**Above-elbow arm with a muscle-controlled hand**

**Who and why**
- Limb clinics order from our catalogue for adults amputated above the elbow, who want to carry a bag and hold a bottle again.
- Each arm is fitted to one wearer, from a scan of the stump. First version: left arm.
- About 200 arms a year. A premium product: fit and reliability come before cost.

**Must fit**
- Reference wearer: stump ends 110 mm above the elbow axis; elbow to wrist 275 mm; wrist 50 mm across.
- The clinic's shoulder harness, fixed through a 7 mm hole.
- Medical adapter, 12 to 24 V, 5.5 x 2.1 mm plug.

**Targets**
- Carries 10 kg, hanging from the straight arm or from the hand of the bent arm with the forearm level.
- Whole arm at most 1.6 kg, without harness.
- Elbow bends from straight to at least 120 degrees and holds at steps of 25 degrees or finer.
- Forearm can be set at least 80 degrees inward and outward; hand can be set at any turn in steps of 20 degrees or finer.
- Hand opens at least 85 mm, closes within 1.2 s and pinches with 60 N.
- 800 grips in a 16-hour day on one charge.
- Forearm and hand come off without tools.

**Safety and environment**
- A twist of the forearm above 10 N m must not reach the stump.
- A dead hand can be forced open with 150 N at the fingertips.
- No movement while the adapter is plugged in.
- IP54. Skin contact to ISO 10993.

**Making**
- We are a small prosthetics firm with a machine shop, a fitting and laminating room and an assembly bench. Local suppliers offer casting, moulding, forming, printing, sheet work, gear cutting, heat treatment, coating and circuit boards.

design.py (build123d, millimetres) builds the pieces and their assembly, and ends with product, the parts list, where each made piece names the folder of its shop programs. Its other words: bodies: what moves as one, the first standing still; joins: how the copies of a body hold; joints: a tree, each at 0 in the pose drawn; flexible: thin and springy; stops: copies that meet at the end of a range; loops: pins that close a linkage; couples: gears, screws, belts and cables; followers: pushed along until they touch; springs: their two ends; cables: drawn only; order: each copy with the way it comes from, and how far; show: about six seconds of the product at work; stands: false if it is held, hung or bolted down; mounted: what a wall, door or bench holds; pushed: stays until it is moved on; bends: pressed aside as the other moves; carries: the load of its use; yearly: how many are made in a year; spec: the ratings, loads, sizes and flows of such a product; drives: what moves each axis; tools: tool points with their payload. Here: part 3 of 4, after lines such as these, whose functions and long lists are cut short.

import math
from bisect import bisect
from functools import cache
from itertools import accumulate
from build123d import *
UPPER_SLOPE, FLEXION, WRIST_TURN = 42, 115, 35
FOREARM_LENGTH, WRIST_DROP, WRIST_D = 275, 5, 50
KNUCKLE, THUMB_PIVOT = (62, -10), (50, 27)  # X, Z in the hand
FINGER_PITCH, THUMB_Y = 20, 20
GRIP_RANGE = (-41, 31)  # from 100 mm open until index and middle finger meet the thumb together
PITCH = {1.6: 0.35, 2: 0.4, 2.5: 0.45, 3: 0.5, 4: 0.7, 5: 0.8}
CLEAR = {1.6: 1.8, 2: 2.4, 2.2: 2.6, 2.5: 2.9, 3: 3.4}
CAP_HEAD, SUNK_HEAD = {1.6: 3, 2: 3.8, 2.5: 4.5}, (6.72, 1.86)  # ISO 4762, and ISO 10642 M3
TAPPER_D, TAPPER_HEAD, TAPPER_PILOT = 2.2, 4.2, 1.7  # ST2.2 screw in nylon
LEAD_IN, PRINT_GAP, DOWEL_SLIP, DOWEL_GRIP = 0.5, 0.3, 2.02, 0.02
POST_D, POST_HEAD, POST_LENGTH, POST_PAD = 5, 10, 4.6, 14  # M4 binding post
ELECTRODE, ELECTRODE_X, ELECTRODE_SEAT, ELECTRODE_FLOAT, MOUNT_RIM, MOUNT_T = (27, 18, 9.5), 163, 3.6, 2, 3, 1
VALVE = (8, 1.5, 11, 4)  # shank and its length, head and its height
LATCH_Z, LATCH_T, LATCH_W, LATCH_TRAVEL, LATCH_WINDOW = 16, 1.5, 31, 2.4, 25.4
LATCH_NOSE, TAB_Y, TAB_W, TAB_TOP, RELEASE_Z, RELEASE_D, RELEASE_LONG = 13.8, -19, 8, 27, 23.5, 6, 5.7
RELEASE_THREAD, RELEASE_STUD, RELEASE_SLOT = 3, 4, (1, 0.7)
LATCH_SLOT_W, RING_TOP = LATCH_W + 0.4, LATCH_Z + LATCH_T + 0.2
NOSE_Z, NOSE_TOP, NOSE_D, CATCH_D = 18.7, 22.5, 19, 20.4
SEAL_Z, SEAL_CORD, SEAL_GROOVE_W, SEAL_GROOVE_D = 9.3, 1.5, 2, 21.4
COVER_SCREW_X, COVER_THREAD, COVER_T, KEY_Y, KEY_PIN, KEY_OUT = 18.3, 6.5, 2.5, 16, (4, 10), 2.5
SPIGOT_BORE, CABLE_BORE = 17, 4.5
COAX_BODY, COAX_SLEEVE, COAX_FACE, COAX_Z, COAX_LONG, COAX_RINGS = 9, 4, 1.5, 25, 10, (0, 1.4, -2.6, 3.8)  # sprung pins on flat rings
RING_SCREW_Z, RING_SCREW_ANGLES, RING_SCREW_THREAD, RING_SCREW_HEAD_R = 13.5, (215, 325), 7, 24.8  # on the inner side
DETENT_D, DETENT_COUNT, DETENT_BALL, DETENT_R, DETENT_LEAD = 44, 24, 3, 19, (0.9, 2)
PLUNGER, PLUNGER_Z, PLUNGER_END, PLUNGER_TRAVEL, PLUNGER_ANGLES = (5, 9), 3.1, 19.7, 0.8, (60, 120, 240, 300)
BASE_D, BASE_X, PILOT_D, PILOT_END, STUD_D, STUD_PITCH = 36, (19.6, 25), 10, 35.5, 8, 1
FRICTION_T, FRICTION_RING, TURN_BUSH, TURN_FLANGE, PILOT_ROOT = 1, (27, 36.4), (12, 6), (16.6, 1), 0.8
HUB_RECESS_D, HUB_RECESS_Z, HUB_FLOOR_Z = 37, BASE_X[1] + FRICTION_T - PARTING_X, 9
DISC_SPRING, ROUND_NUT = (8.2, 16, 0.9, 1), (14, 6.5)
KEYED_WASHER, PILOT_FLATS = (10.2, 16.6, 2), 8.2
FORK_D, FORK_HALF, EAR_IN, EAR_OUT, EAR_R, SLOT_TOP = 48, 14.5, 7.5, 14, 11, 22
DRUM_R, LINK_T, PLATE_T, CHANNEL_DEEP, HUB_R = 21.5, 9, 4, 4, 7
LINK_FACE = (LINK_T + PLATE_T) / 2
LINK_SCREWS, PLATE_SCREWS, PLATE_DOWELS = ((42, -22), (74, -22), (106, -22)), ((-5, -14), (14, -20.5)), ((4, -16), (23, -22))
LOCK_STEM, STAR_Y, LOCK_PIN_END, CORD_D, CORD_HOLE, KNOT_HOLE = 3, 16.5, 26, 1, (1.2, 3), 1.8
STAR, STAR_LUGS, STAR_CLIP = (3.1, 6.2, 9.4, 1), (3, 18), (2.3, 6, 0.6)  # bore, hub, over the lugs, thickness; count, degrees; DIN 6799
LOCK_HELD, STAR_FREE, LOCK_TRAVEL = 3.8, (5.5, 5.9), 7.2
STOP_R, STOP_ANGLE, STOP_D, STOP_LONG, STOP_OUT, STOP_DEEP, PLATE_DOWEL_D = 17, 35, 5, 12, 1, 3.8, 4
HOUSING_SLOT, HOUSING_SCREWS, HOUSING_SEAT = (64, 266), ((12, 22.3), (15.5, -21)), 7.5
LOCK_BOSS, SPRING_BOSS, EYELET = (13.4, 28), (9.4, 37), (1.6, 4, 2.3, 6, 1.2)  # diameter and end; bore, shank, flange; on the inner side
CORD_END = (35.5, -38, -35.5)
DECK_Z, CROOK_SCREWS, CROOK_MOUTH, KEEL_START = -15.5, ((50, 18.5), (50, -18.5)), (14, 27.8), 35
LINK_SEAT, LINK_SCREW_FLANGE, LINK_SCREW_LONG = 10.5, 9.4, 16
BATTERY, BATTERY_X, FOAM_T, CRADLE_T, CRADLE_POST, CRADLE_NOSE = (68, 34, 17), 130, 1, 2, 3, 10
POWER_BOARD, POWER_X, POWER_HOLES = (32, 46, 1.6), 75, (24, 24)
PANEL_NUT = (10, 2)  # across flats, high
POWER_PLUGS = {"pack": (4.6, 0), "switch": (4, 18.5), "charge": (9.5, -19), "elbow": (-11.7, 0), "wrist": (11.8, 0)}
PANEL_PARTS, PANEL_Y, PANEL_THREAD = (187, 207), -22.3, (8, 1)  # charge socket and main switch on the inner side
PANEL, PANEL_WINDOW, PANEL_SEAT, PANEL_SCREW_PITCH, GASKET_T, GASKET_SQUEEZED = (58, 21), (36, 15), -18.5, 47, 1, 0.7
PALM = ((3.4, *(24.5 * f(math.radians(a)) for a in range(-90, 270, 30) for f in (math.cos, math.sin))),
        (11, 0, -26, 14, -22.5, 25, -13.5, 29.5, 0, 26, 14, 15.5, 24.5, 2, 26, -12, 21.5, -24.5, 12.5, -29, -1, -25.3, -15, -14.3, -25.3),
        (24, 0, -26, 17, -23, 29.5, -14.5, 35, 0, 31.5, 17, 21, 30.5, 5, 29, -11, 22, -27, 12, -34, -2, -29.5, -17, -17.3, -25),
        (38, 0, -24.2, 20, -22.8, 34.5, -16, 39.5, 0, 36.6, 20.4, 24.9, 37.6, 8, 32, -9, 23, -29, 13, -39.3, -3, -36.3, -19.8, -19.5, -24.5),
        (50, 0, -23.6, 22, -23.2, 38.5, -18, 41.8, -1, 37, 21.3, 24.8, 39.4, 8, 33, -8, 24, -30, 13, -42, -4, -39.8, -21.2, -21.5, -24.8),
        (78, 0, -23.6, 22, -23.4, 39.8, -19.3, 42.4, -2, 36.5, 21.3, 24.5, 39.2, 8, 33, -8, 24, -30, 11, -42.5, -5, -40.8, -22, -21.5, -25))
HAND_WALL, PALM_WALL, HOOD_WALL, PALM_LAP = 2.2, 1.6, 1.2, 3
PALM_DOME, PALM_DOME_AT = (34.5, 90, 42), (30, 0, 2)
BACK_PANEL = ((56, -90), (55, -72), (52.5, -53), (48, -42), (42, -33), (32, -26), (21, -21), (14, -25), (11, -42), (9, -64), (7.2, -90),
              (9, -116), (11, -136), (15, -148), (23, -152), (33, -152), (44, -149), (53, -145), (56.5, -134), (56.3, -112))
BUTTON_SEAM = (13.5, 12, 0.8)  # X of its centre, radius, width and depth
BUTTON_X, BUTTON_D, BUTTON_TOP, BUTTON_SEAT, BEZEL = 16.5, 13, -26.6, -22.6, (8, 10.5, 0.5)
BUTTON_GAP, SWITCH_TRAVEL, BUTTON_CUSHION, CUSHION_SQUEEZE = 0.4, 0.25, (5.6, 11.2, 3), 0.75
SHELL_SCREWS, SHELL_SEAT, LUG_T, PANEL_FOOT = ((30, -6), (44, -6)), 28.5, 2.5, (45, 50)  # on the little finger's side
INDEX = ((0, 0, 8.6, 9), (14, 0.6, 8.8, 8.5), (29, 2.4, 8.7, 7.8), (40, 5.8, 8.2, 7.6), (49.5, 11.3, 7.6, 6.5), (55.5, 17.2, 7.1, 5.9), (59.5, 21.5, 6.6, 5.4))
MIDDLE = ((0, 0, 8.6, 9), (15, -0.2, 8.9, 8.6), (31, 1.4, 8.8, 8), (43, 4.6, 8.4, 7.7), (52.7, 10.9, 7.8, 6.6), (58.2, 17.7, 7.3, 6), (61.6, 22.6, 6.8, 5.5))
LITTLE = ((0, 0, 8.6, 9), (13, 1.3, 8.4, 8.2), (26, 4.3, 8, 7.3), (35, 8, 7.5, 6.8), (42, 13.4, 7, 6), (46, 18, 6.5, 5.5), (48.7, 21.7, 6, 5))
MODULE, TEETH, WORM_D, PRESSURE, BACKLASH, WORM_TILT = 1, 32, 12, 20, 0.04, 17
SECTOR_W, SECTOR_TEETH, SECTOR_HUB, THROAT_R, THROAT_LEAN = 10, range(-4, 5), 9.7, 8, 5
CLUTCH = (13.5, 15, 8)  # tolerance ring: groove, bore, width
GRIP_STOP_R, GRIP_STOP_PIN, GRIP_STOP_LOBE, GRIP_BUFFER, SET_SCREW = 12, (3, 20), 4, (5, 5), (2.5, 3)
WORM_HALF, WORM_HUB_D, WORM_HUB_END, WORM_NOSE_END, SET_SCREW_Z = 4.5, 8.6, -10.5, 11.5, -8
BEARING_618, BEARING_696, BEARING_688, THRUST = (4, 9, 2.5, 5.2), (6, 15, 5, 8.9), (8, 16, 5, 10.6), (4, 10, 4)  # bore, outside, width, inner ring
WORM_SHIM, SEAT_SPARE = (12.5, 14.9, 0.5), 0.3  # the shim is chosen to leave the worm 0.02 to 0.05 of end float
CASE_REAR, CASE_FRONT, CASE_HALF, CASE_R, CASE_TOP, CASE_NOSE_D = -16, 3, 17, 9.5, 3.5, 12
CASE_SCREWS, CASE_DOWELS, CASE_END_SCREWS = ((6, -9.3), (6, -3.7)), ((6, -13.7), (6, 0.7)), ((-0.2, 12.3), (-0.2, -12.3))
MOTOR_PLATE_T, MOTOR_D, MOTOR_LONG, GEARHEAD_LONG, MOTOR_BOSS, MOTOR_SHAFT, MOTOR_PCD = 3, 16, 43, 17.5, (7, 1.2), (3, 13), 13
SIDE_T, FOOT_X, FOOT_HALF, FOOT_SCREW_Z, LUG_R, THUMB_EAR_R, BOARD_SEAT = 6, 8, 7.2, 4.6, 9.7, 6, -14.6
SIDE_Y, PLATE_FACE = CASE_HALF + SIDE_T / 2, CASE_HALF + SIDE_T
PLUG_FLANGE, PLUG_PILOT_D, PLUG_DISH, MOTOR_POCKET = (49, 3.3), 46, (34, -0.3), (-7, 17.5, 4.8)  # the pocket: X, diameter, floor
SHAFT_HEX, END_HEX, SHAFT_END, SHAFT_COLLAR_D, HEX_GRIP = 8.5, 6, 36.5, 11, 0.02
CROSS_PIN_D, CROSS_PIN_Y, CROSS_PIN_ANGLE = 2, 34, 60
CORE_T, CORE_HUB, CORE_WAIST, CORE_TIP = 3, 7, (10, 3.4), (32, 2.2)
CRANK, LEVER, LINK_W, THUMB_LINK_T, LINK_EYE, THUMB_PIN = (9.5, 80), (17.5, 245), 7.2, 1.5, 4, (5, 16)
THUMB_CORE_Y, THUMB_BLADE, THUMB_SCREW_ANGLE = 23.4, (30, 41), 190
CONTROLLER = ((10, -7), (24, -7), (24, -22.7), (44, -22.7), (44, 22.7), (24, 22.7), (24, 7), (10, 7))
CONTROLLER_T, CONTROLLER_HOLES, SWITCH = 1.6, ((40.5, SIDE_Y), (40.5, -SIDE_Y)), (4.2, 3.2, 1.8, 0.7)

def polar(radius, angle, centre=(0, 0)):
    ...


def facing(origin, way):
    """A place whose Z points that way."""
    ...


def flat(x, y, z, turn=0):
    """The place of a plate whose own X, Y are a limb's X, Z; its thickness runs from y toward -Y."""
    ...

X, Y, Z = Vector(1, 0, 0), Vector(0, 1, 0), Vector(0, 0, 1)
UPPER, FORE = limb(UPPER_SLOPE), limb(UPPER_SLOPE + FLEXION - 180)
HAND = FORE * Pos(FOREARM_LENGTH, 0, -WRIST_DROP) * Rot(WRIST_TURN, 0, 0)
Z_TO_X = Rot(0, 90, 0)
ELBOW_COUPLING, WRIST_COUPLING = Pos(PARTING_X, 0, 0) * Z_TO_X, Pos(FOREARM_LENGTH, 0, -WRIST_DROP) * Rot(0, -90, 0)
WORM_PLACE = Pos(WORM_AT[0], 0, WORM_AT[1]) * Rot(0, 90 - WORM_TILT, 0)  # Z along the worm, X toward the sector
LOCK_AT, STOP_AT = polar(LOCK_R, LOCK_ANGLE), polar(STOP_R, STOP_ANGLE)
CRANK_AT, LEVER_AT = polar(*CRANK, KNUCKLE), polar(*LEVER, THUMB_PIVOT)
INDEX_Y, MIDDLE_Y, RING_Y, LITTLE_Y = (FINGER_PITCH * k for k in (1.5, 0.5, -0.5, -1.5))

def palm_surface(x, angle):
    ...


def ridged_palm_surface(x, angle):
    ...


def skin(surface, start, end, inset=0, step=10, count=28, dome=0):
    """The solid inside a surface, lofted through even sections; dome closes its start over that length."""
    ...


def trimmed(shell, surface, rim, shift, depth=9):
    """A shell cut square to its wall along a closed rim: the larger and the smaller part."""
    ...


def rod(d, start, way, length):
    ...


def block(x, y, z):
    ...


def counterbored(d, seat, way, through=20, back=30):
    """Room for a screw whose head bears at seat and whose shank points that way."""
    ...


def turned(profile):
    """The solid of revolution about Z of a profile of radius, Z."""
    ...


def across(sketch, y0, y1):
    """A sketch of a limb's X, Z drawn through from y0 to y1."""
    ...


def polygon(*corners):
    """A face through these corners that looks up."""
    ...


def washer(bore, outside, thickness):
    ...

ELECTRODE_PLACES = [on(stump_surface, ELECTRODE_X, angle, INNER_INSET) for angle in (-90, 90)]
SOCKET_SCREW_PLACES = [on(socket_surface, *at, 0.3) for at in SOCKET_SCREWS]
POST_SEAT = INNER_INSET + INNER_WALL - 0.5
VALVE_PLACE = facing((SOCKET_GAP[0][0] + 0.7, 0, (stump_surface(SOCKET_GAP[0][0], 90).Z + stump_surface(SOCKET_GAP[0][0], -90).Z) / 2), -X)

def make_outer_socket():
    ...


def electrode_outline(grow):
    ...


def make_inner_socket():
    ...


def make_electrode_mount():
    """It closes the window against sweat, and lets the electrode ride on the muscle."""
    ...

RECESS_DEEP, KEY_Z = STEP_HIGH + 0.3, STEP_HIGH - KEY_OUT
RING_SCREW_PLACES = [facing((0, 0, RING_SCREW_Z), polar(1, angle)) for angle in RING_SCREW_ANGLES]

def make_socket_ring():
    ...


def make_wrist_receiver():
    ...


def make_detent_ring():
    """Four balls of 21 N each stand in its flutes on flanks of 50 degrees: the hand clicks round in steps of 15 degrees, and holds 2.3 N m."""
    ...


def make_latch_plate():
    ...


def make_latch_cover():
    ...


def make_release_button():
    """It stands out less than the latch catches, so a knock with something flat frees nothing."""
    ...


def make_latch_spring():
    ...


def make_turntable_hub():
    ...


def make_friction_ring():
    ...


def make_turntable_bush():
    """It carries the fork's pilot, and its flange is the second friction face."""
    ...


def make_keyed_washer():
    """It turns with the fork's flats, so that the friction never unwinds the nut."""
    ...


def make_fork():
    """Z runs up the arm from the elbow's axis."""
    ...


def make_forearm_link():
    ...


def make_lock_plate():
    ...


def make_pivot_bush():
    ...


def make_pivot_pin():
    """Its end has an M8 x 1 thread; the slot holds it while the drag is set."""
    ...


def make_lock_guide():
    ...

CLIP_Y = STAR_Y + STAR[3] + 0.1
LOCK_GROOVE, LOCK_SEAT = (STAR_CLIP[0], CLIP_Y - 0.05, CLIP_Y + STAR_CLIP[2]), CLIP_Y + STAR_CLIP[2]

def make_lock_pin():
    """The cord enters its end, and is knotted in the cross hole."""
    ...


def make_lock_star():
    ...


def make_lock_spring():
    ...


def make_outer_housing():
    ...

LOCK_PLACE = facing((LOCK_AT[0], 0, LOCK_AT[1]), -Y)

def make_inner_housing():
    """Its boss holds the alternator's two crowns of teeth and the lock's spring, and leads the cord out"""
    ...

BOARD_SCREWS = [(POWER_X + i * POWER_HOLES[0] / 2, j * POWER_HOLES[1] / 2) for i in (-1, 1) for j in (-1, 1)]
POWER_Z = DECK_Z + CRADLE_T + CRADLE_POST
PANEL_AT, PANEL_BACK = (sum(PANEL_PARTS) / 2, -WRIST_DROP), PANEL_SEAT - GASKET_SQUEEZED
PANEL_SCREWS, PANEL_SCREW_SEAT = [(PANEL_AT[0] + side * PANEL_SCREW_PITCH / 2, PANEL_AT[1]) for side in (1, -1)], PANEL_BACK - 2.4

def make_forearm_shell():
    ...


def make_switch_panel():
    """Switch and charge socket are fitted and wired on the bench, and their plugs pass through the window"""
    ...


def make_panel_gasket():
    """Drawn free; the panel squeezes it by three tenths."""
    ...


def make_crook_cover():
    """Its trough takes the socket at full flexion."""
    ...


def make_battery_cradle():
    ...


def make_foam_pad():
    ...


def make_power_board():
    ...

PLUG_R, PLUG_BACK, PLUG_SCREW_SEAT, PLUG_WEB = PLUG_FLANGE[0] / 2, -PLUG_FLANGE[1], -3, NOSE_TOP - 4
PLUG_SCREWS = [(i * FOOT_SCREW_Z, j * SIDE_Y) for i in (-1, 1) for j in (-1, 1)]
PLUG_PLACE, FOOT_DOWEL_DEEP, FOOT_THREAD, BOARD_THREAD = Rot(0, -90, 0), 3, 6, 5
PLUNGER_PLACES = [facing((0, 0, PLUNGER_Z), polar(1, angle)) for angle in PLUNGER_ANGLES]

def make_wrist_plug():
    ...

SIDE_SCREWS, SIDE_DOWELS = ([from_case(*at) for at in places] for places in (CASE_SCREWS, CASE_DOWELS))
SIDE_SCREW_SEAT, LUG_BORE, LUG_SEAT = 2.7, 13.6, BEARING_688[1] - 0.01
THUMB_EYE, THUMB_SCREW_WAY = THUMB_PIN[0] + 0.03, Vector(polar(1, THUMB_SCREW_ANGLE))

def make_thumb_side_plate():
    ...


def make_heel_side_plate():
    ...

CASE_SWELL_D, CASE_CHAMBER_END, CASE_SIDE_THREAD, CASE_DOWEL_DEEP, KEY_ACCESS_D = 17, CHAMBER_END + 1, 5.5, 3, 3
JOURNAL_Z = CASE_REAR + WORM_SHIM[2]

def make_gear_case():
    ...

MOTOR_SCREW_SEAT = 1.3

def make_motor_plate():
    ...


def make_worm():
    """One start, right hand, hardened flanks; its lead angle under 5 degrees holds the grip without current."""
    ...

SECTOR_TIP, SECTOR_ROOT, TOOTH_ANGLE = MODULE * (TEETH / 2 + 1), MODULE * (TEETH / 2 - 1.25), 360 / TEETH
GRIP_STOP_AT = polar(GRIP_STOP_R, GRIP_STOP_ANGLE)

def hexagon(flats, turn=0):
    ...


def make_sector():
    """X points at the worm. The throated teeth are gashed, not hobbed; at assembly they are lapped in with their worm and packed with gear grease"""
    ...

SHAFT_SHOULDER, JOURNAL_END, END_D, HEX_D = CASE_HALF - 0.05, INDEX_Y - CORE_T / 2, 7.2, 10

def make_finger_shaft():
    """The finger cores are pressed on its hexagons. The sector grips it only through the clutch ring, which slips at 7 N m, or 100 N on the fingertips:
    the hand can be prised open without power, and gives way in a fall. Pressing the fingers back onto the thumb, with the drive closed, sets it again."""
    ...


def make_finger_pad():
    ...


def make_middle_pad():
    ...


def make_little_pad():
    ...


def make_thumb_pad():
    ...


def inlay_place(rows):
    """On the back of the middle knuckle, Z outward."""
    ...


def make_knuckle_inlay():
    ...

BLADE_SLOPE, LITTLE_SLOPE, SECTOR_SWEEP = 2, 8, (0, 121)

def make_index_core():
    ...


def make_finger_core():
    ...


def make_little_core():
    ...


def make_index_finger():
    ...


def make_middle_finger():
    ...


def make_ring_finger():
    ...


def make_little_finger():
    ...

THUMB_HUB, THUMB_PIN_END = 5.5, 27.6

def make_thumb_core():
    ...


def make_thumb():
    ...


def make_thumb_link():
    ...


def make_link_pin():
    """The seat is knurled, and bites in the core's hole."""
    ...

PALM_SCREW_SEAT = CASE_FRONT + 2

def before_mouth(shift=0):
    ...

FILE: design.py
def thumb_opening():
    with BuildPart() as opening:
        with BuildSketch(Plane(Pos(THUMB_PIVOT[0], THUMB_Y, THUMB_PIVOT[1]) * Rot(0, 90 - THUMB_BLADE[1], 0)).offset(-9.8)):
            with Locations((-4, 0)):
                RectangleRounded(35, 21.4, 7)
        extrude(amount=40)
    return opening.part


@cache
def hand_wall():
    start = PALM[0][0]
    with BuildPart() as wall:
        add(skin(ridged_palm_surface, start, 68, step=6.5, count=72))
        add(skin(palm_surface, start - 1, 70, HAND_WALL, step=6.5, count=36), mode=Mode.SUBTRACT)
    return wall.part


def make_hand_shell():
    with BuildPart() as shell:
        add(trimmed(hand_wall(), palm_surface, BACK_PANEL, lambda angle: -PRINT_GAP / 2, depth=4)[0])
        with BuildPart() as bosses:
            add([rod(7.6, (x, -PLATE_FACE - LUG_T, z), -Y, 20) for x, z in SHELL_SCREWS])
            add(skin(palm_surface, 20, 55, HAND_WALL / 2), mode=Mode.INTERSECT)
        add(before_mouth(), mode=Mode.SUBTRACT)
        # The mouth is relieved for the open fingers
        with BuildSketch(Plane(Pos(KNUCKLE[0], 0, KNUCKLE[1]) * Rot(0, 90 - GRIP_RANGE[0], 0)).offset(-2)):
            RectangleRounded(2 * INDEX[0][3] + 1, 2 * (INDEX_Y + INDEX[0][2]) + 1.2, 6)
        extrude(amount=25, mode=Mode.SUBTRACT)
        add(rod(PLUG_PILOT_D + PRINT_GAP, (0, 0, 0), X, FOOT_X + 0.2), mode=Mode.SUBTRACT)
        add([counterbored(2.5, (x, -SHELL_SEAT, z), Y, 5) for x, z in SHELL_SCREWS], mode=Mode.SUBTRACT)
    return shell.part


def make_back_panel():
    with BuildPart() as panel:
        add(trimmed(hand_wall(), palm_surface, BACK_PANEL, lambda angle: PRINT_GAP / 2, depth=4)[1])
        with BuildPart():  # the lug that the shell's screws clamp, feet on the side plates, the button's seat
            add([block(PANEL_FOOT, (side * SIDE_Y - 2, side * SIDE_Y + 2), (-30, BOARD_SEAT)) for side in (1, -1)])
            add(block((SHELL_SCREWS[0][0] - 4, SHELL_SCREWS[1][0] + 4), (-PLATE_FACE - LUG_T, -PLATE_FACE), (-30, SHELL_SCREWS[0][1] + 4)))
            add(rod(BUTTON_D + 3, (BUTTON_X, 0, BUTTON_SEAT), -Z, 8))
            add(skin(palm_surface, 6, 55, HAND_WALL / 2), mode=Mode.INTERSECT)
        with BuildPart(mode=Mode.SUBTRACT):
            x, radius, width = BUTTON_SEAM
            add(Pos(x, 0, -32) * washer(2 * radius - width, 2 * radius + width, 12))
            add(skin(palm_surface, PALM[0][0], 34, width, step=6.5, count=36), mode=Mode.SUBTRACT)
        add([rod(CLEAR[2.5], (x, -PLATE_FACE, z), -Y, LUG_T) for x, z in SHELL_SCREWS], mode=Mode.SUBTRACT)
        add(rod(BUTTON_D + 0.6, (BUTTON_X, 0, BUTTON_SEAT), -Z, 8) + rod(BUTTON_D + 2.6, (BUTTON_X, 0, BUTTON_SEAT), Z, 3), mode=Mode.SUBTRACT)
    return panel.part


def sector_room(grow=0):
    half = SECTOR_W / 2 + 0.6 + grow
    return rod(2 * (SECTOR_TIP + 0.5 + grow), (KNUCKLE[0], -half, KNUCKLE[1]), Y, 2 * half)


def palm_dome(inset):
    """The front of the palm, with the hood over the sector's teeth. The swell over the worm's nose stands 4 mm into the thumb's web"""
    with BuildPart() as dome:
        Sphere(1, rotation=(0, 0, 180))
        scale(by=tuple(size - inset for size in PALM_DOME))
    with BuildPart() as swell:
        over = PRINT_GAP if inset else PRINT_GAP + 1
        Cylinder(CASE_NOSE_D / 2 + over, WORM_NOSE_END + over, align=(Align.CENTER, Align.CENTER, Align.MIN))
        fillet(swell.edges().sort_by(Axis.Z)[-1], over + 0.3)
        Cylinder(CASE_SWELL_D / 2 + over, CASE_CHAMBER_END + over, align=(Align.CENTER, Align.CENTER, Align.MIN))
    with BuildPart() as front:
        add(Pos(PALM_DOME_AT) * dome.part)
        add(WORM_PLACE * swell.part)
        add(sector_room(0 if inset else HOOD_WALL))
    return front.part


def make_palm_cover():
    inset, closed = HAND_WALL + PRINT_GAP, GRIP_RANGE[1]
    with BuildPart() as cover:
        add(skin(palm_surface, 30, 74, inset, step=6.5, count=36))
        add(palm_dome(0), mode=Mode.INTERSECT)
        with BuildPart(mode=Mode.SUBTRACT):
            add(skin(palm_surface, 28, 76, inset + PALM_WALL, step=6.5, count=36))
            add(palm_dome(PALM_WALL), mode=Mode.INTERSECT)
            add([WORM_PLACE * rod(7.4, (x, y, CASE_FRONT), Z, 15) for x, y in CASE_END_SCREWS], mode=Mode.SUBTRACT)
        add(before_mouth(-PALM_LAP), mode=Mode.INTERSECT)
        # Room for the closing fingers, the sector, the link, the chassis and the thumb
        reach = polar(9.7, 90 + closed, KNUCKLE)
        add(across(polygon((40, reach[1]), reach, polar(40, closed + 1, reach), (100, -40), (40, -40)), -60, 60), mode=Mode.SUBTRACT)
        add(sector_room(), mode=Mode.SUBTRACT)
        add(block((50, 75), (INDEX_Y - 5, INDEX_Y + 2.2), (-10, 6.5)), mode=Mode.SUBTRACT)
        add(WORM_PLACE * (rod(CASE_SWELL_D + 0.8, (0, 0, 0), Z, CASE_CHAMBER_END + 0.3) + block((-CASE_TOP - 0.4, CASE_R + 0.5), (-CASE_HALF - 0.4, PLATE_FACE + 0.4), (-20, CASE_FRONT))), mode=Mode.SUBTRACT)
        add(WORM_PLACE * block((0, CASE_R + 0.5), (-PLATE_FACE - 0.4, 0), (-20, CASE_FRONT)), mode=Mode.SUBTRACT)
        add(thumb_opening(), mode=Mode.SUBTRACT)
        add([WORM_PLACE * counterbored(2.5, (x, y, PALM_SCREW_SEAT), -Z, 3) for x, y in CASE_END_SCREWS], mode=Mode.SUBTRACT)
    return cover.part


BOARD_TOP = BOARD_SEAT - CONTROLLER_T
BUTTON_HIGH, BUTTON_STEM = BUTTON_SEAT - BUTTON_TOP, BOARD_TOP - SWITCH[2] - SWITCH[3] - BUTTON_GAP - BUTTON_SEAT


def make_button():
    """Z runs outward from the face that its flange bears on."""
    r, (bore, outside, thick) = BUTTON_D / 2, BEZEL
    hollow, rim = BUTTON_CUSHION[0] / 2 + PRINT_GAP, BUTTON_SEAT - BOARD_TOP + BUTTON_CUSHION[2] - CUSHION_SQUEEZE
    with BuildPart() as button:
        add(turned(((0, -BUTTON_STEM), (hollow, -BUTTON_STEM), (hollow, rim), (r - 0.8, rim), (r - 0.8, -0.9), (r + 1, -0.9), (r + 1, 0), (r, 0), (r, BUTTON_HIGH - 0.8), (r - 0.6, BUTTON_HIGH), (0, BUTTON_HIGH))))
        add(Pos(0, 0, BUTTON_HIGH - thick) * washer(bore - PRINT_GAP, outside + PRINT_GAP, 1), mode=Mode.SUBTRACT)
    return button.part


def make_button_cushion():
    """Drawn free; the button squeezes it by a quarter, and by nearly half when it is pressed. It returns the button and keeps water off the switch."""
    return washer(*BUTTON_CUSHION)


def make_button_bezel():
    return washer(*BEZEL)


def make_controller():
    """X is the hand's; the parts' side looks at the back panel."""
    with BuildPart() as board:
        with BuildSketch() as face:
            add(polygon(*CONTROLLER))
            fillet(face.vertices(), 1)
            with Locations(*CONTROLLER_HOLES):
                Circle(2.2 / 2, mode=Mode.SUBTRACT)
        extrude(amount=CONTROLLER_T)
    return board.part


# ================================================================ bought parts
def screw(d, length, head, high, key):
    """The origin lies under the head; the shank points to -Z."""
    with BuildPart() as body:
        add(turned(((0, -length), (0.38 * d, -length), (d / 2, 0.12 * d - length), (d / 2, 0), *head, (0, high))))
        extrude(Pos(0, 0, high) * hexagon(key), amount=-0.55 * max(high, 1.8), mode=Mode.SUBTRACT)
    return body.part


@cache
def make_cap_screw(d, length):
    r = CAP_HEAD[d] / 2
    return screw(d, length, ((r, 0), (r, 0.9 * d), (r - 0.08 * d, d)), d, 0.78 * d)


def make_button_screw():
    return screw(4, 6, ((3.8, 0), (3.8, 0.35), (3.4, 0.9), (2.6, 1.65), (1.6, 2.2)), 2.2, 2.5)


def make_flange_screw():
    r = LINK_SCREW_FLANGE / 2
    return screw(4, LINK_SCREW_LONG, ((r, 0), (r, 0.8), (3.5, 0.8), (2.6, 1.65), (1.6, 2.2)), 2.2, 2.5)


@cache
def make_countersunk_screw(length):
    head, high = SUNK_HEAD
    with BuildPart() as body:
        add(turned(((0, -length), (1.2, -length), (1.5, 0.3 - length), (1.5, -high), (head / 2, 0), (0, 0))))
        extrude(hexagon(2), amount=-1.3, mode=Mode.SUBTRACT)
    return body.part


@cache
def make_tapping_screw(length):
    return screw(TAPPER_D, length, ((2.1, 0), (2.1, 1), (1.4, 1.8)), 1.8, 1.5)


def make_set_screw(d, length):
    return turned(((0, -length), (0.38 * d, -length), (d / 2, 0.12 * d - length), (d / 2, 0), (d / 4, 0), (d / 4, -1.1), (0, -1.1)))


@cache
def make_dowel(d, length):
    return turned(((0, 0), (0.4 * d, 0), (d / 2, 0.1 * d), (d / 2, length - 0.1 * d), (0.4 * d, length), (0, length)))


def make_inner_ring(bearing):
    return washer(bearing[0], bearing[3], bearing[2])


def make_outer_ring(bearing):
    return washer(bearing[3] + 0.1, bearing[1], bearing[2])


def make_worm_shim():
    return washer(*WORM_SHIM)


def make_clutch_ring():
    """A slit ring, drawn a little tight on shaft and sector; its corrugations are left out"""
    groove_d, bore, width = CLUTCH
    with BuildPart() as ring:
        add(washer(groove_d - 2 * HEX_GRIP, bore + 2 * HEX_GRIP, width))
        add(block((-bore, 0), (-0.5, 0.5), (0, width)), mode=Mode.SUBTRACT)
    return ring.part


def make_grip_buffer():
    """It is stretched over the stop pin."""
    return washer(GRIP_STOP_PIN[0] - 0.1, *GRIP_BUFFER)

def make_thrust_washer():
    return washer(THRUST[0], THRUST[1] - 0.2, THRUST[2] - 1)


def make_thrust_race():
    return washer(THRUST[0] + 0.2, THRUST[1], 1)


def make_o_ring():
    with BuildPart() as ring:
        Torus((SEAL_GROOVE_D + SEAL_CORD) / 2, SEAL_CORD / 2)
    return ring.part


def make_disc_spring():
    bore, outside, thick, high = DISC_SPRING
    return turned(((outside / 2, 0), (outside / 2, thick), (bore / 2, high), (bore / 2, high - thick)))


def make_round_nut():
    with BuildPart() as nut:
        add(washer(STUD_D, *ROUND_NUT))
        add(block((-10, 10), (-1.5, 1.5), (ROUND_NUT[1] - 2.5, 10)), mode=Mode.SUBTRACT)
    return nut.part


def make_e_clip():
    with BuildPart() as clip:
        add(washer(*STAR_CLIP))
        add(block((-STAR_CLIP[1], 0), (-0.97, 0.97), (-1, 2)), mode=Mode.SUBTRACT)
    return clip.part


def make_cord_eyelet():
    bore, shank, long, flange, thick = EYELET
    return turned(((bore / 2, -long), (shank / 2, -long), (shank / 2, 0), (flange / 2, 0), (flange / 2, thick), (bore / 2 + thick, thick), (bore / 2 + 0.3, 0.6 * thick), (bore / 2, 0)))


def make_binding_post():
    """Head and barrel are bedded in skin-safe, neutral silicone sealant, and thread locker fills the thread, so that no air passes into the inner socket."""
    return turned(((2, -1.3), (POST_HEAD / 2 - 1, -1.3), (POST_HEAD / 2, -0.3), (POST_HEAD / 2, 0), (POST_D / 2, 0), (POST_D / 2, POST_LENGTH), (2, POST_LENGTH)))


def make_electrode():
    with BuildPart() as electrode:
        extrude(Pos(0, 0, -3) * electrode_outline(0), amount=ELECTRODE[2])
        with BuildSketch(Plane.XY.offset(-3)):
            with GridLocations(8.5, 0, 3, 1):
                RectangleRounded(5, 12, 1.5)
        extrude(amount=-0.5)
    return electrode.part


def make_socket_valve():
    shank, long, head, high = VALVE
    return turned(((0, -long), (shank / 2, -long), (shank / 2, 0), (head / 2, 0), (head / 2, high - 0.5), (head / 2 - 0.5, high), (0, high)))


def make_coax_plug():
    """A flat face of four contact rings: it meets the sprung pins only when the spigot is home, and takes no side load."""
    r, sleeve = COAX_BODY / 2, CABLE_BORE / 2 - 0.03
    return turned(((0, -COAX_SLEEVE), (sleeve, -COAX_SLEEVE), (sleeve, 0), (r, 0), (r, COAX_FACE), (0, COAX_FACE)))


def make_coax_socket():
    """Its pins are drawn pressed in by half of their 1.4 mm stroke."""
    with BuildPart() as socket:
        add(rod(COAX_BODY, (0, 0, 0), Z, COAX_LONG))
        add([rod(0.8, (x, 0, 0), -Z, COAX_Z - NOSE_TOP - COAX_FACE) for x in COAX_RINGS])
    return socket.part


def make_ball_plunger():
    """Its ball stands out toward +Z."""
    (d, length), r = PLUNGER, DETENT_BALL / 2 + 0.02
    return turned(((0, -length), (0.3 * d, -length), (d / 2, 1 - length), (d / 2, -0.6), (0.38 * d, 0), (r, 0), (r, -DETENT_BALL - 0.3), (0, -DETENT_BALL - 0.3)))


def make_plunger_ball():
    with BuildPart() as ball:
        Sphere(DETENT_BALL / 2)
    return ball.part


def make_cord_end():
    return turned(((0.55, 0), (1.1, 0), (1.8, 2.5), (1.8, 4), (1, 5), (0.55, 5)))


def make_battery():
    with BuildPart() as pack:
        Box(*BATTERY, align=(Align.CENTER, Align.CENTER, Align.MIN))
        fillet(pack.edges().filter_by(Axis.X), 3)
    return pack.part


def make_charge_socket():
    return turned(((0, -13), (3.25, -13), (3.25, -8), (4, -8), (4, 0), (5, 0), (5, 2), (2.85, 2), (2.85, -7), (1, -7), (1, 1), (0, 1)))


def make_charge_cap():
    """Its wall is squeezed by a tenth in the socket's mouth."""
    return turned(((0, 1.2), (1.2, 1.2), (1.2, -2), (2.7, -2), (3.1, -1.4), (3.1, 2), (5.5, 2), (5.5, 2.6), (5, 3), (0, 3)))


def make_main_switch():
    return turned(((0, -16), (3.2, -16), (3.2, -8), (4, -8), (4, 0), (5.3, 0), (5.3, 1), (4.5, 1.6), (2.8, 1.6), (2.8, 2.2), (0, 2.4)))


def make_panel_nut():
    with BuildPart() as nut:
        extrude(hexagon(PANEL_NUT[0]), amount=PANEL_NUT[1])
        Hole(PANEL_THREAD[0] / 2)
    return nut.part


def make_gearmotor():
    """The gearhead's face lies at Z = 0."""
    r, (boss, high) = MOTOR_D / 2, MOTOR_BOSS
    with BuildPart() as motor:
        add(turned(((0, -MOTOR_LONG), (r - 0.5, -MOTOR_LONG), (r, 0.5 - MOTOR_LONG), (r, -GEARHEAD_LONG - 0.6), (r - 0.3, -GEARHEAD_LONG - 0.3), (r, -GEARHEAD_LONG),
                    (r, 0), (boss / 2 - 0.02, 0), (boss / 2 - 0.02, high), (MOTOR_SHAFT[0] / 2 + 0.02, high), (MOTOR_SHAFT[0] / 2 + 0.02, -6), (0, -6))))
        add([rod(1.6, (0, side * MOTOR_PCD / 2, 0), -Z, 4) for side in (1, -1)], mode=Mode.SUBTRACT)
    return motor.part


SHAFT_FLAT = 1.2


def make_gearmotor_shaft():
    d, length = MOTOR_SHAFT
    with BuildPart() as shaft:
        add(rod(d - 0.02, (0, 0, -6), Z, length + 6))
        add(block((-d, -SHAFT_FLAT), (-d, d), (4, length)), mode=Mode.SUBTRACT)
    return shaft.part


def make_switch_body():
    with BuildPart() as body:
        Box(*SWITCH[:3], align=(Align.CENTER, Align.CENTER, Align.MIN))
        add(rod(2.3, (0, 0, SWITCH[2] - 0.5 - SWITCH_TRAVEL), Z, 2), mode=Mode.SUBTRACT)
    return body.part


def make_switch_plunger():
    return turned(((0, SWITCH[2] - 0.5), (1.1, SWITCH[2] - 0.5), (1.1, SWITCH[2] + SWITCH[3]), (0, SWITCH[2] + SWITCH[3])))


# ================================================================ assembly
SOCKET_SIDE, WRIST_SIDE = COUPLINGS = (UPPER * ELBOW_COUPLING, FORE * WRIST_COUPLING)
PLUG, WORM, OVER = HAND * PLUG_PLACE, HAND * WORM_PLACE, Rot(180, 0, 0)
BOARD, BUTTON = HAND * Pos(0, 0, BOARD_SEAT) * OVER, HAND * Pos(BUTTON_X, 0, BUTTON_SEAT) * OVER
FINGERS = {y: HAND * Pos(KNUCKLE[0], y, KNUCKLE[1]) for y in (INDEX_Y, MIDDLE_Y, RING_Y, LITTLE_Y)}
THUMB_PLACE, CORE = HAND * Pos(THUMB_PIVOT[0], THUMB_Y, THUMB_PIVOT[1]), flat(0, CORE_T / 2, 0)
MOTOR_FACE, SPRING_Z, STACK_Z = CASE_REAR - MOTOR_PLATE_T, LATCH_Z + LATCH_T / 2, HUB_FLOOR_Z + TURN_FLANGE[1] + KEYED_WASHER[2]
NOSE_BEARING_Z, DISC_T, DISC_HIGH = WORM_NOSE_END - BEARING_618[2] - 0.2, *DISC_SPRING[2:]
STACK_HIGH, LOCK, PIVOT_END = 2 * (DISC_T + DISC_HIGH), UPPER * LOCK_PLACE, UPPER * facing((0, -EAR_OUT, 0), -Y)
LINK_SLOPE = math.degrees(math.atan2(LEVER_AT[1] - CRANK_AT[1], LEVER_AT[0] - CRANK_AT[0]))
SECTOR_PLACE = HAND * flat(KNUCKLE[0], 0, KNUCKLE[1], 90 + WORM_TILT)
CROSS_PIN_PLACE = HAND * Pos(KNUCKLE[0], 0, KNUCKLE[1]) * Rot(0, -CROSS_PIN_ANGLE, 0)
THUMB_SCREW_PLACE = HAND * flat(THUMB_PIVOT[0], SIDE_Y, THUMB_PIVOT[1]) * facing((0, 0, 0), THUMB_SCREW_WAY)
CORD_WAY = Vector(0.35, 0, -1).normalized()


def through_y(at, y, way):
    """A place at a limb's X, Z and at that Y, whose Z points along Y or against it."""
    return facing((at[0], y, at[1]), Y * way)


if __name__ == "__main__":
    electrode, post, socket_screw, o_ring = make_electrode(), make_binding_post(), make_button_screw(), make_o_ring()
    latch, latch_cover, latch_spring, release = make_latch_plate(), make_latch_cover(), make_latch_spring(), make_release_button()
    stud, coax_plug, coax_socket, disc_spring = make_set_screw(2.5, RELEASE_STUD), make_coax_plug(), make_coax_socket(), make_disc_spring()
    bush, plate_screw, link_pin, inlay = make_pivot_bush(), make_countersunk_screw(10), make_link_pin(), make_knuckle_inlay()
    finger_core_part, finger_pad, mount, round_nut = make_finger_core(), make_finger_pad(), make_electrode_mount(), make_round_nut()
    plunger, ball, buffer, panel_nut = make_ball_plunger(), make_plunger_ball(), make_grip_buffer(), make_panel_nut()
    inner_688, outer_688 = make_inner_ring(BEARING_688), make_outer_ring(BEARING_688)
    assembly = Compound(children=[
        UPPER * make_outer_socket(),  # Outer socket-1
        UPPER * make_inner_socket(),  # Inner socket-1
        *[UPPER * place * electrode for place in ELECTRODE_PLACES],  # Electrode
        *[UPPER * place * Pos(0, 0, ELECTRODE_SEAT) * mount for place in ELECTRODE_PLACES],  # Electrode mount
        UPPER * VALVE_PLACE * make_socket_valve(),  # Socket valve-1
        *[UPPER * place * Pos(0, 0, -POST_SEAT) * post for place in SOCKET_SCREW_PLACES],  # Binding post
        *[UPPER * place * socket_screw for place in SOCKET_SCREW_PLACES],  # Socket screw
        SOCKET_SIDE * make_socket_ring(),  # Socket ring-1
        SOCKET_SIDE * Pos(0, -KEY_Y, KEY_Z) * make_dowel(*KEY_PIN),  # Key pin-1
        WRIST_SIDE * make_wrist_receiver(),  # Wrist receiver-1
        WRIST_SIDE * Rot(0, 0, -WRIST_TURN) * make_detent_ring(),  # Detent ring-1
        *[ring * place * Pos(0, 0, RING_SCREW_HEAD_R) * make_countersunk_screw(8) for ring in COUPLINGS for place in RING_SCREW_PLACES],  # Ring screw
        *[place * latch for place in COUPLINGS],  # Latch plate
        *[place * facing((0, LATCH_NOSE, SPRING_Z), Y) * latch_spring for place in COUPLINGS],  # Latch spring
        *[place * latch_cover for place in COUPLINGS],  # Latch cover
        *[place * Pos(side * COVER_SCREW_X, 0, RING_TOP + COVER_T) * make_cap_screw(2.5, 8) for place in COUPLINGS for side in (1, -1)],  # Cover screw
        *[place * facing((0, TAB_Y - LATCH_T, RELEASE_Z), -Y) * release for place in COUPLINGS],  # Release button
        *[place * facing((0, TAB_Y - RELEASE_STUD, RELEASE_Z), -Y) * stud for place in COUPLINGS],  # Button stud
        *[place * Pos(0, 0, COAX_Z) * coax_socket for place in COUPLINGS],  # Coax socket
        *[place * Pos(0, 0, NOSE_TOP) * coax_plug for place in (SOCKET_SIDE, PLUG)],  # Coax plug
        *[place * Pos(0, 0, SEAL_Z) * o_ring for place in (SOCKET_SIDE, PLUG)],  # O-ring
        SOCKET_SIDE * make_turntable_hub(),  # Turntable hub-1
        SOCKET_SIDE * Pos(0, 0, HUB_RECESS_Z - FRICTION_T) * make_friction_ring(),  # Friction ring-1
        SOCKET_SIDE * Pos(0, 0, HUB_FLOOR_Z) * OVER * make_turntable_bush(),  # Turntable bush-1
        SOCKET_SIDE * Pos(0, 0, HUB_FLOOR_Z + TURN_FLANGE[1]) * make_keyed_washer(),  # Keyed washer-1
        *[SOCKET_SIDE * Pos(0, 0, STACK_Z + z) * Rot(turn, 0, 0) * disc_spring for z, turn in ((0, 0), (DISC_T, 0), (STACK_HIGH - DISC_T, 180), (STACK_HIGH, 180))],  # Disc spring
        SOCKET_SIDE * Pos(0, 0, STACK_Z + STACK_HIGH) * round_nut,  # Turntable nut-1
        UPPER * Z_TO_X * make_fork(),  # Fork-1
        UPPER * through_y((0, 0), EAR_OUT, -1) * make_pivot_pin(),  # Pivot pin-1
        *[PIVOT_END * Pos(0, 0, z) * Rot(turn, 0, 0) * disc_spring for z, turn in ((0, 0), (2 * DISC_HIGH, 180))],  # Pivot spring
        PIVOT_END * Pos(0, 0, 2 * DISC_HIGH) * round_nut,  # Pivot nut-1
        UPPER * through_y(STOP_AT, EAR_OUT + STOP_OUT, -1) * make_dowel(STOP_D, STOP_LONG),  # Elbow stop pin-1
        LOCK * make_lock_guide(),  # Lock guide-1
        LOCK * make_lock_pin(),  # Lock pin-1
        LOCK * Pos(0, 0, STAR_Y) * make_lock_star(),  # Lock star-1
        LOCK * Pos(0, 0, CLIP_Y) * make_e_clip(),  # Lock clip-1
        LOCK * Pos(0, 0, LOCK_SEAT) * make_lock_spring(),  # Lock spring-1
        LOCK * Pos(0, 0, SPRING_BOSS[1]) * make_cord_eyelet(),  # Cord eyelet-1
        UPPER * facing(CORD_END, CORD_WAY) * Pos(0, 0, -3) * make_cord_end(),  # Cord end-1
        UPPER * make_outer_housing(),  # Outer elbow housing-1
        UPPER * make_inner_housing(),  # Inner elbow housing-1
        *[UPPER * through_y(at, side * HOUSING_SEAT, side) * make_tapping_screw(13) for at, side in zip(HOUSING_SCREWS, (1, -1))],  # Housing screw
        FORE * flat(0, LINK_FACE, 0) * make_forearm_link(),  # Forearm link-1
        FORE * flat(0, LINK_FACE - LINK_T, 0) * make_lock_plate(),  # Lock plate-1
        *[FORE * through_y(at, -LINK_FACE, 1) * make_dowel(PLATE_DOWEL_D, 12) for at in PLATE_DOWELS],  # Plate dowel
        *[FORE * through_y(at, 0.09 - LINK_FACE, -1) * plate_screw for at in PLATE_SCREWS],  # Plate screw
        *[FORE * through_y((0, 0), side * LINK_FACE, -side) * bush for side in (1, -1)],  # Pivot bush
        FORE * make_forearm_shell(),  # Forearm shell-1
        *[FORE * through_y(at, -LINK_SEAT, -1) * make_flange_screw() for at in LINK_SCREWS],  # Link screw
        FORE * make_crook_cover(),  # Crook cover-1
        *[FORE * Pos(x, y, DECK_Z + 2.5) * make_tapping_screw(9.5) for x, y in CROOK_SCREWS],  # Crook screw
        FORE * Pos(0, 0, DECK_Z) * make_battery_cradle(),  # Battery cradle-1
        FORE * Pos(BATTERY_X, 0, DECK_Z + CRADLE_T) * make_foam_pad(),  # Foam pad-1
        FORE * Pos(BATTERY_X, 0, DECK_Z + CRADLE_T + FOAM_T) * make_battery(),  # Battery-1
        FORE * Pos(POWER_X, 0, POWER_Z) * make_power_board(),  # Power board-1
        *[FORE * Pos(x, y, POWER_Z + POWER_BOARD[2]) * make_tapping_screw(13) for x, y in BOARD_SCREWS],  # Power board screw
        FORE * through_y((PANEL_PARTS[0], -WRIST_DROP), PANEL_Y, -1) * make_charge_socket(),  # Charge socket-1
        FORE * through_y((PANEL_PARTS[1], -WRIST_DROP), PANEL_Y, -1) * make_main_switch(),  # Main switch-1
        *[FORE * through_y((x, -WRIST_DROP), PANEL_BACK, 1) * panel_nut for x in PANEL_PARTS],  # Panel nut
        FORE * through_y((PANEL_PARTS[0], -WRIST_DROP), PANEL_Y, -1) * make_charge_cap(),  # Charge cap-1
        FORE * make_switch_panel(),  # Switch panel-1
        FORE * flat(0, PANEL_SEAT, 0) * make_panel_gasket(),  # Panel gasket-1
        *[FORE * through_y(at, PANEL_SCREW_SEAT, -1) * make_tapping_screw(9.5) for at in PANEL_SCREWS],  # Panel screw
        PLUG * make_wrist_plug(),  # Wrist plug-1
        *[PLUG * place * Pos(0, 0, PLUNGER_END) * plunger for place in PLUNGER_PLACES],  # Ball plunger
        *[PLUG * place * Pos(0, 0, DETENT_R) * ball for place in PLUNGER_PLACES],  # Plunger ball
        *[PLUG * Pos(x, y, PLUG_SCREW_SEAT) * make_cap_screw(2.5, 10) for x, y in PLUG_SCREWS],  # Plug screw
        *[HAND * facing((FOOT_X + FOOT_DOWEL_DEEP, side * SIDE_Y, 0), -X) * make_dowel(2, 6) for side in (1, -1)],  # Foot dowel
        HAND * flat(0, PLATE_FACE, 0) * make_thumb_side_plate(),  # Thumb side plate-1
        HAND * flat(0, -CASE_HALF, 0) * make_heel_side_plate(),  # Heel side plate-1
        WORM * make_gear_case(),  # Gear case-1
        *[HAND * through_y(at, side * (CASE_HALF - CASE_DOWEL_DEEP), side) * make_dowel(2, 6) for side in (1, -1) for at in SIDE_DOWELS],  # Case dowel
        *[HAND * through_y(at, side * (PLATE_FACE - SIDE_SCREW_SEAT), side) * make_cap_screw(2.5, 8) for side in (1, -1) for at in SIDE_SCREWS],  # Case screw
        WORM * make_worm(),  # Worm-1
        WORM * facing((-SHAFT_FLAT - SET_SCREW[1], 0, SET_SCREW_Z), -X) * make_set_screw(*SET_SCREW),  # Worm set screw-1
        WORM * Pos(0, 0, JOURNAL_Z) * make_inner_ring(BEARING_696),  # Worm bearing inner ring-1
        WORM * Pos(0, 0, JOURNAL_Z) * make_outer_ring(BEARING_696),  # Worm bearing outer ring-1
        WORM * Pos(0, 0, CASE_REAR) * make_worm_shim(),  # Worm shim-1
        WORM * Pos(0, 0, NOSE_BEARING_Z) * make_inner_ring(BEARING_618),  # Nose bearing inner ring-1
        WORM * Pos(0, 0, NOSE_BEARING_Z) * make_outer_ring(BEARING_618),  # Nose bearing outer ring-1
        WORM * Pos(0, 0, WORM_HALF) * make_thrust_washer(),  # Thrust bearing shaft ring-1
        WORM * Pos(0, 0, WORM_HALF + THRUST[2] - 1) * make_thrust_race(),  # Thrust bearing housing ring-1
        WORM * Pos(0, 0, MOTOR_FACE) * make_motor_plate(),  # Motor plate-1
        WORM * Pos(0, 0, MOTOR_FACE) * make_gearmotor(),  # Gearmotor-1
        WORM * Pos(0, 0, MOTOR_FACE) * make_gearmotor_shaft(),  # Gearmotor shaft-1
        *[WORM * Pos(0, side * MOTOR_PCD / 2, MOTOR_FACE + MOTOR_SCREW_SEAT) * make_cap_screw(1.6, 4) for side in (1, -1)],  # Motor screw
        *[WORM * Pos(x, y, MOTOR_FACE) * OVER * make_cap_screw(2.5, 8) for x, y in CASE_END_SCREWS],  # Motor plate screw
        HAND * flat(KNUCKLE[0], 0, KNUCKLE[1], 90) * make_finger_shaft(),  # Finger shaft-1
        SECTOR_PLACE * make_sector(),  # Worm sector-1
        SECTOR_PLACE * Pos(0, 0, -CLUTCH[2] / 2) * make_clutch_ring(),  # Clutch ring-1
        SECTOR_PLACE * Pos(*GRIP_STOP_AT, -GRIP_STOP_PIN[1] / 2) * make_dowel(*GRIP_STOP_PIN),  # Grip stop pin-1
        *[SECTOR_PLACE * Pos(*GRIP_STOP_AT, z) * buffer for z in (SECTOR_W / 2, -SECTOR_W / 2 - GRIP_BUFFER[1])],  # Grip buffer
        *[HAND * through_y(KNUCKLE, side * CASE_HALF, side) * inner_688 for side in (1, -1)],  # Knuckle bearing inner ring
        *[HAND * through_y(KNUCKLE, side * CASE_HALF, side) * outer_688 for side in (1, -1)],  # Knuckle bearing outer ring
        FINGERS[INDEX_Y] * make_index_finger(),  # Index finger-1
        FINGERS[MIDDLE_Y] * make_middle_finger(),  # Middle finger-1
        FINGERS[RING_Y] * make_ring_finger(),  # Ring finger-1
        FINGERS[LITTLE_Y] * make_little_finger(),  # Little finger-1
        FINGERS[INDEX_Y] * CORE * make_index_core(),  # Index core-1
        *[FINGERS[y] * CORE * finger_core_part for y in (MIDDLE_Y, RING_Y)],  # Finger core
        FINGERS[LITTLE_Y] * CORE * make_little_core(),  # Little core-1
        *[FINGERS[y] * finger_pad for y in (INDEX_Y, RING_Y)],  # Finger pad
        FINGERS[MIDDLE_Y] * make_middle_pad(),  # Middle pad-1
        FINGERS[LITTLE_Y] * make_little_pad(),  # Little pad-1
        *[place * inlay_place(rows) * inlay for place, rows in zip(FINGERS.values(), (INDEX, MIDDLE, INDEX, LITTLE))],  # Knuckle inlay
        *[CROSS_PIN_PLACE * facing((-6, side * CROSS_PIN_Y, 0), X) * make_dowel(CROSS_PIN_D, 12) for side in (1, -1)],  # Cross pin
        THUMB_PLACE * make_thumb(),  # Thumb-1
        THUMB_PLACE * make_thumb_pad(),  # Thumb pad-1
        HAND * flat(THUMB_PIVOT[0], THUMB_CORE_Y + CORE_T, THUMB_PIVOT[1]) * make_thumb_core(),  # Thumb core-1
        HAND * through_y(THUMB_PIVOT, THUMB_PIN_END, -1) * make_dowel(*THUMB_PIN),  # Thumb pin-1
        THUMB_SCREW_PLACE * Pos(0, 0, THUMB_PIN[0] / 2 + SET_SCREW[1]) * make_set_screw(*SET_SCREW),  # Thumb set screw-1
        HAND * flat(CRANK_AT[0], JOURNAL_END - 0.3, CRANK_AT[1], LINK_SLOPE) * make_thumb_link(),  # Thumb link-1
        *[HAND * place * link_pin for place in (through_y(CRANK_AT, JOURNAL_END, 1), through_y(LEVER_AT, THUMB_CORE_Y + CORE_T, -1))],  # Link pin
        BOARD * make_controller(),  # Controller-1
        *[BOARD * Pos(*at, CONTROLLER_T) * make_cap_screw(2, 6) for at in CONTROLLER_HOLES],  # Controller screw
        BOARD * Pos(BUTTON_X, 0, CONTROLLER_T) * make_switch_body(),  # Tact switch-1
        BOARD * Pos(BUTTON_X, 0, CONTROLLER_T) * make_switch_plunger(),  # Tact switch plunger-1
        BOARD * Pos(BUTTON_X, 0, CONTROLLER_T) * make_button_cushion(),  # Button cushion-1
        HAND * make_hand_shell(),  # Hand shell-1
        HAND * make_back_panel(),  # Back panel-1
        *[HAND * through_y(at, -SHELL_SEAT, -1) * make_cap_screw(2.5, 10) for at in SHELL_SCREWS],  # Shell screw
        HAND * make_palm_cover(),  # Palm cover-1
        *[WORM * Pos(x, y, PALM_SCREW_SEAT) * make_cap_screw(2.5, 8) for x, y in CASE_END_SCREWS],  # Palm screw
        BUTTON * make_button(),  # Button-1
        BUTTON * Pos(0, 0, BUTTON_HIGH - BEZEL[2]) * make_button_bezel(),  # Button bezel-1
    ])


# ================================================================ product
def spot(place, *at):
    return list((place * Pos(*at)).position)


def way(place, direction, length=1):
    return list(((place * Pos(Vector(direction).normalized())).position - place.position) * length)


def copies(*names):
    """A name stands for its first copy, a name with numbers for those copies."""
    return [f"{name}-{k}" for name, *numbers in ((n,) if isinstance(n, str) else n for n in names) for k in numbers or (1,)]


def made(folder, material, finish, **more):
    return {"folder": folder, "material": material, "finish": finish, **more}


def bought(name, finish=None, material=None, grams=None, threads=None):
    return {key: value for key, value in dict(bought=name, finish=finish, material=material, grams=grams, threads=threads).items() if value}


def thread(male, d, start, heading, length, pitch=None):
    return {"male": male, "d": d, "pitch": pitch or PITCH[d], "from": list(start), "to": list(Vector(start) + Vector(heading) * length)}


def put(names, place=None, direction=None, travel=25, **more):
    step = {"put": names if isinstance(names, list) else [names] if names[0] == "@" else copies(names), **more}
    return {**step, "from": way(place, direction), "travel": travel} if place else step


def cable(d, finish, *points):
    return {"d": d, "finish": finish, "through": [[body, spot(place, *at), way(place, heading)] for body, place, at, heading in points]}


def plugged(name, heading, aside=0):
    """Where a lead leaves an upright plug of the power board."""
    x, y = POWER_PLUGS[name]
    return "forearm", FORE, (POWER_X + x, y + aside, POWER_TOP + 6), heading


def service_loop(start):
    """Two turns of lead under the inner socket: with 400 mm of lead it comes right out, and its electrodes are plugged in outside."""
    turns = [(97 - 2.5 * k, 25 - 0.4 * k, 0.07, 0) for k in range(1, 9)]
    return [("socket", UPPER, (x, *polar(r, start + 90 * k)), (-fall, *polar(1, start + 90 * k + 90 + inward)))
            for k, (x, r, fall, inward) in enumerate(((99, 27, 0.6, 10), *turns, (73, 14, 0.5, 40)))]


def slack_bow(start, end):
    """Four quarter turns of the elbow's cable under the crook cover, short of its screw post; they straighten as the arm stretches."""
    headings, chord = (0, -45, -90, -45, 0, 45, 90, 45, 0), (end.X - start.X) / 2 * math.sin(math.radians(22.5))
    sideways = accumulate((Vector(polar(chord, (a + b) / 2)) for a, b in zip(headings, headings[1:])), initial=start)
    return [("forearm", FORE, p + Vector(0, end.Y - start.Y, end.Z - start.Z) * (1 - math.cos(math.pi * k / 8)) / 2, (*polar(1, a), 0.19 * math.sin(math.pi * k / 8)))
            for k, (p, a) in enumerate(zip(sideways, headings))]


def pull_cord(eased_to):
    """The wearer pulls the lock's cord and eases it off; the star turns beyond the tips of the two crowns."""
    return [{"move": {"lock": lift}, "seconds": seconds, "steady": True} for lift, seconds in ((STAR_FREE[1], 0.2), (LOCK_TRAVEL, 0.8), (STAR_FREE[0], 0.1), (eased_to, 0.9))]


def joint(name, kind, on_body, moves, place, at, axis, **more):
    return {"name": name, "type": kind, "on": on_body, "moves": moves, "at": spot(place, *at), "axis": way(place, axis), **more}

def coupling_steps(ring, k, place):
    return [put(ring), put(copies(("Latch plate", k)), place, Z), put(copies(("Latch spring", k)), place, Z), put(copies(("Latch cover", k)), place, Z),
            put(copies(("Cover screw", 2 * k - 1, 2 * k)), place, Z), put(copies(("Coax socket", k)), place, Z)]


def seated_ring_steps(k, place):
    return [*(put(copies(("Ring screw", 2 * k - 1 + i)), place * screw, Z) for i, screw in enumerate(RING_SCREW_PLACES)),
            put(copies(("Button stud", k)), place, -Y), put(copies(("Release button", k)), place, -Y)]


def latch_aside(k, place):
    return {name: way(place, Y, LATCH_TRAVEL) for name in copies(("Latch plate", k), ("Release button", k), ("Button stud", k))}


def digit_steps(body, core, pad, slope):
    return [put(body), put(copies(core), HAND, (-math.cos(math.radians(slope)), 0, -math.sin(math.radians(slope))), 50),
            put(copies(pad), HAND, (0.3, 0, -1) if body == "Thumb" else (-0.2, 0, 1))]


def finger_steps(body, core, pad, k, rows, slope=BLADE_SLOPE):
    return [*digit_steps(body, core, pad, slope), put(copies(("Knuckle inlay", k)), HAND * inlay_place(rows), Z)]


NYLON, ALLOY, HARD_ALLOY, STAINLESS, SHEET, BRONZE = "PA12", "aluminium 6061-T6", "aluminium 7075-T6", "stainless steel 303", "stainless steel 304", "phosphor bronze"
HARD_STAINLESS, TOUGH_STEEL = "stainless steel 420", "alloy steel 42CrMo4"
GRAPHITE, BLACK, BLUE, GREEN, GREY = "#4b4b54 metallic paint", "#141416 gloss paint", "#24506a paint", "#566f5e paint", "#56565f rubber"
BLUE_ANODISED, BLACK_ANODISED = "#1f4a63 anodised aluminium", "#1b1b1d anodised aluminium"
GEARMOTOR = "coreless DC motor 16 mm 7.4 V 2.5 A with magnetic encoder and planetary gearbox 44:1"
BALL_PLUNGER = "spring ball plunger M5x9, stainless, 19 to 30 N"
THRUST_BEARING, TACT_SWITCH = "thrust ball bearing F4-10M 4x10x4", "tact switch PTS810 4.2x3.2 16 V 50 mA"
ELECTRODE_TAILS, BALLS = [UPPER * place for place in ELECTRODE_PLACES], range(1, len(PLUNGER_ANGLES) + 1)
COAX_TOP, POWER_TOP = COAX_Z + COAX_LONG, POWER_Z + POWER_BOARD[2]

# The motor gives 5.4 mN m for good and 10.9 at the controller's 2.5 A limit, and runs at 16,000 rpm. Through 44:1 (81%) and the worm's 32:1 (45%)
# that is 2.7 N m, 5.6 N m and 68 degrees a second at the knuckles, or a pinch of about 70 N, with 90 MPa at the root of one tooth.
# The encoder slows the opening hand before its buffers.
product = {
    "name": "Above-elbow myoelectric prosthesis with quick-release locking elbow and single-grip hand",
    "yearly": 200,
    "pieces": {
        "Outer socket": made("outer_socket", NYLON, GRAPHITE),
        "Inner socket": made("inner_socket", NYLON, "#0c0c0c paint"),
        "Electrode mount": made("electrode_mount", "rubber NBR", "black rubber"),
        "Socket ring": made("socket_ring", HARD_ALLOY, BLUE_ANODISED),
        "Wrist receiver": made("wrist_receiver", ALLOY, BLUE_ANODISED),
        "Detent ring": made("detent_ring", HARD_STAINLESS, "stainless steel"),
        "Latch plate": made("latch_plate", HARD_STAINLESS, "stainless steel"),
        "Latch spring": made("latch_spring", SHEET, "stainless steel"),
        "Latch cover": made("latch_cover", NYLON, "black plastic"),
        "Release button": made("release_button", STAINLESS, "stainless steel"),
        "Turntable hub": made("turntable_hub", HARD_ALLOY, BLUE_ANODISED),
        "Friction ring": made("friction_ring", "PA6", "white plastic"),
        "Turntable bush": made("turntable_bush", BRONZE, "bronze"),
        "Keyed washer": made("keyed_washer", HARD_STAINLESS, "stainless steel"),
        "Fork": made("fork", HARD_ALLOY, "#6f6d66 anodised aluminium"),
        "Pivot pin": made("pivot_pin", STAINLESS, "stainless steel"),
        "Pivot bush": made("pivot_bush", BRONZE, "bronze"),
        "Lock pin": made("lock_pin", HARD_STAINLESS, "stainless steel"),
        "Lock guide": made("lock_guide", HARD_STAINLESS, "stainless steel"),
        "Lock star": made("lock_star", SHEET, "stainless steel"),
        "Lock spring": made("lock_spring", SHEET, "stainless steel"),
        "Outer elbow housing": made("outer_elbow_housing", NYLON, GREEN),
        "Inner elbow housing": made("inner_elbow_housing", NYLON, GREEN),
        "Forearm link": made("forearm_link", HARD_ALLOY, "#566f5e anodised aluminium"),
        "Lock plate": made("lock_plate", HARD_STAINLESS, "stainless steel"),
        "Forearm shell": made("forearm_shell", NYLON, GRAPHITE),
        "Crook cover": made("crook_cover", NYLON, BLUE),
        "Switch panel": made("switch_panel", NYLON, GRAPHITE),
        "Panel gasket": made("panel_gasket", "foam", "black foam"),
        "Battery cradle": made("battery_cradle", NYLON, "grey plastic"),
        "Foam pad": made("foam_pad", "foam", "black foam"),
        "Power board": made("power_board", "FR4", "green plastic"),
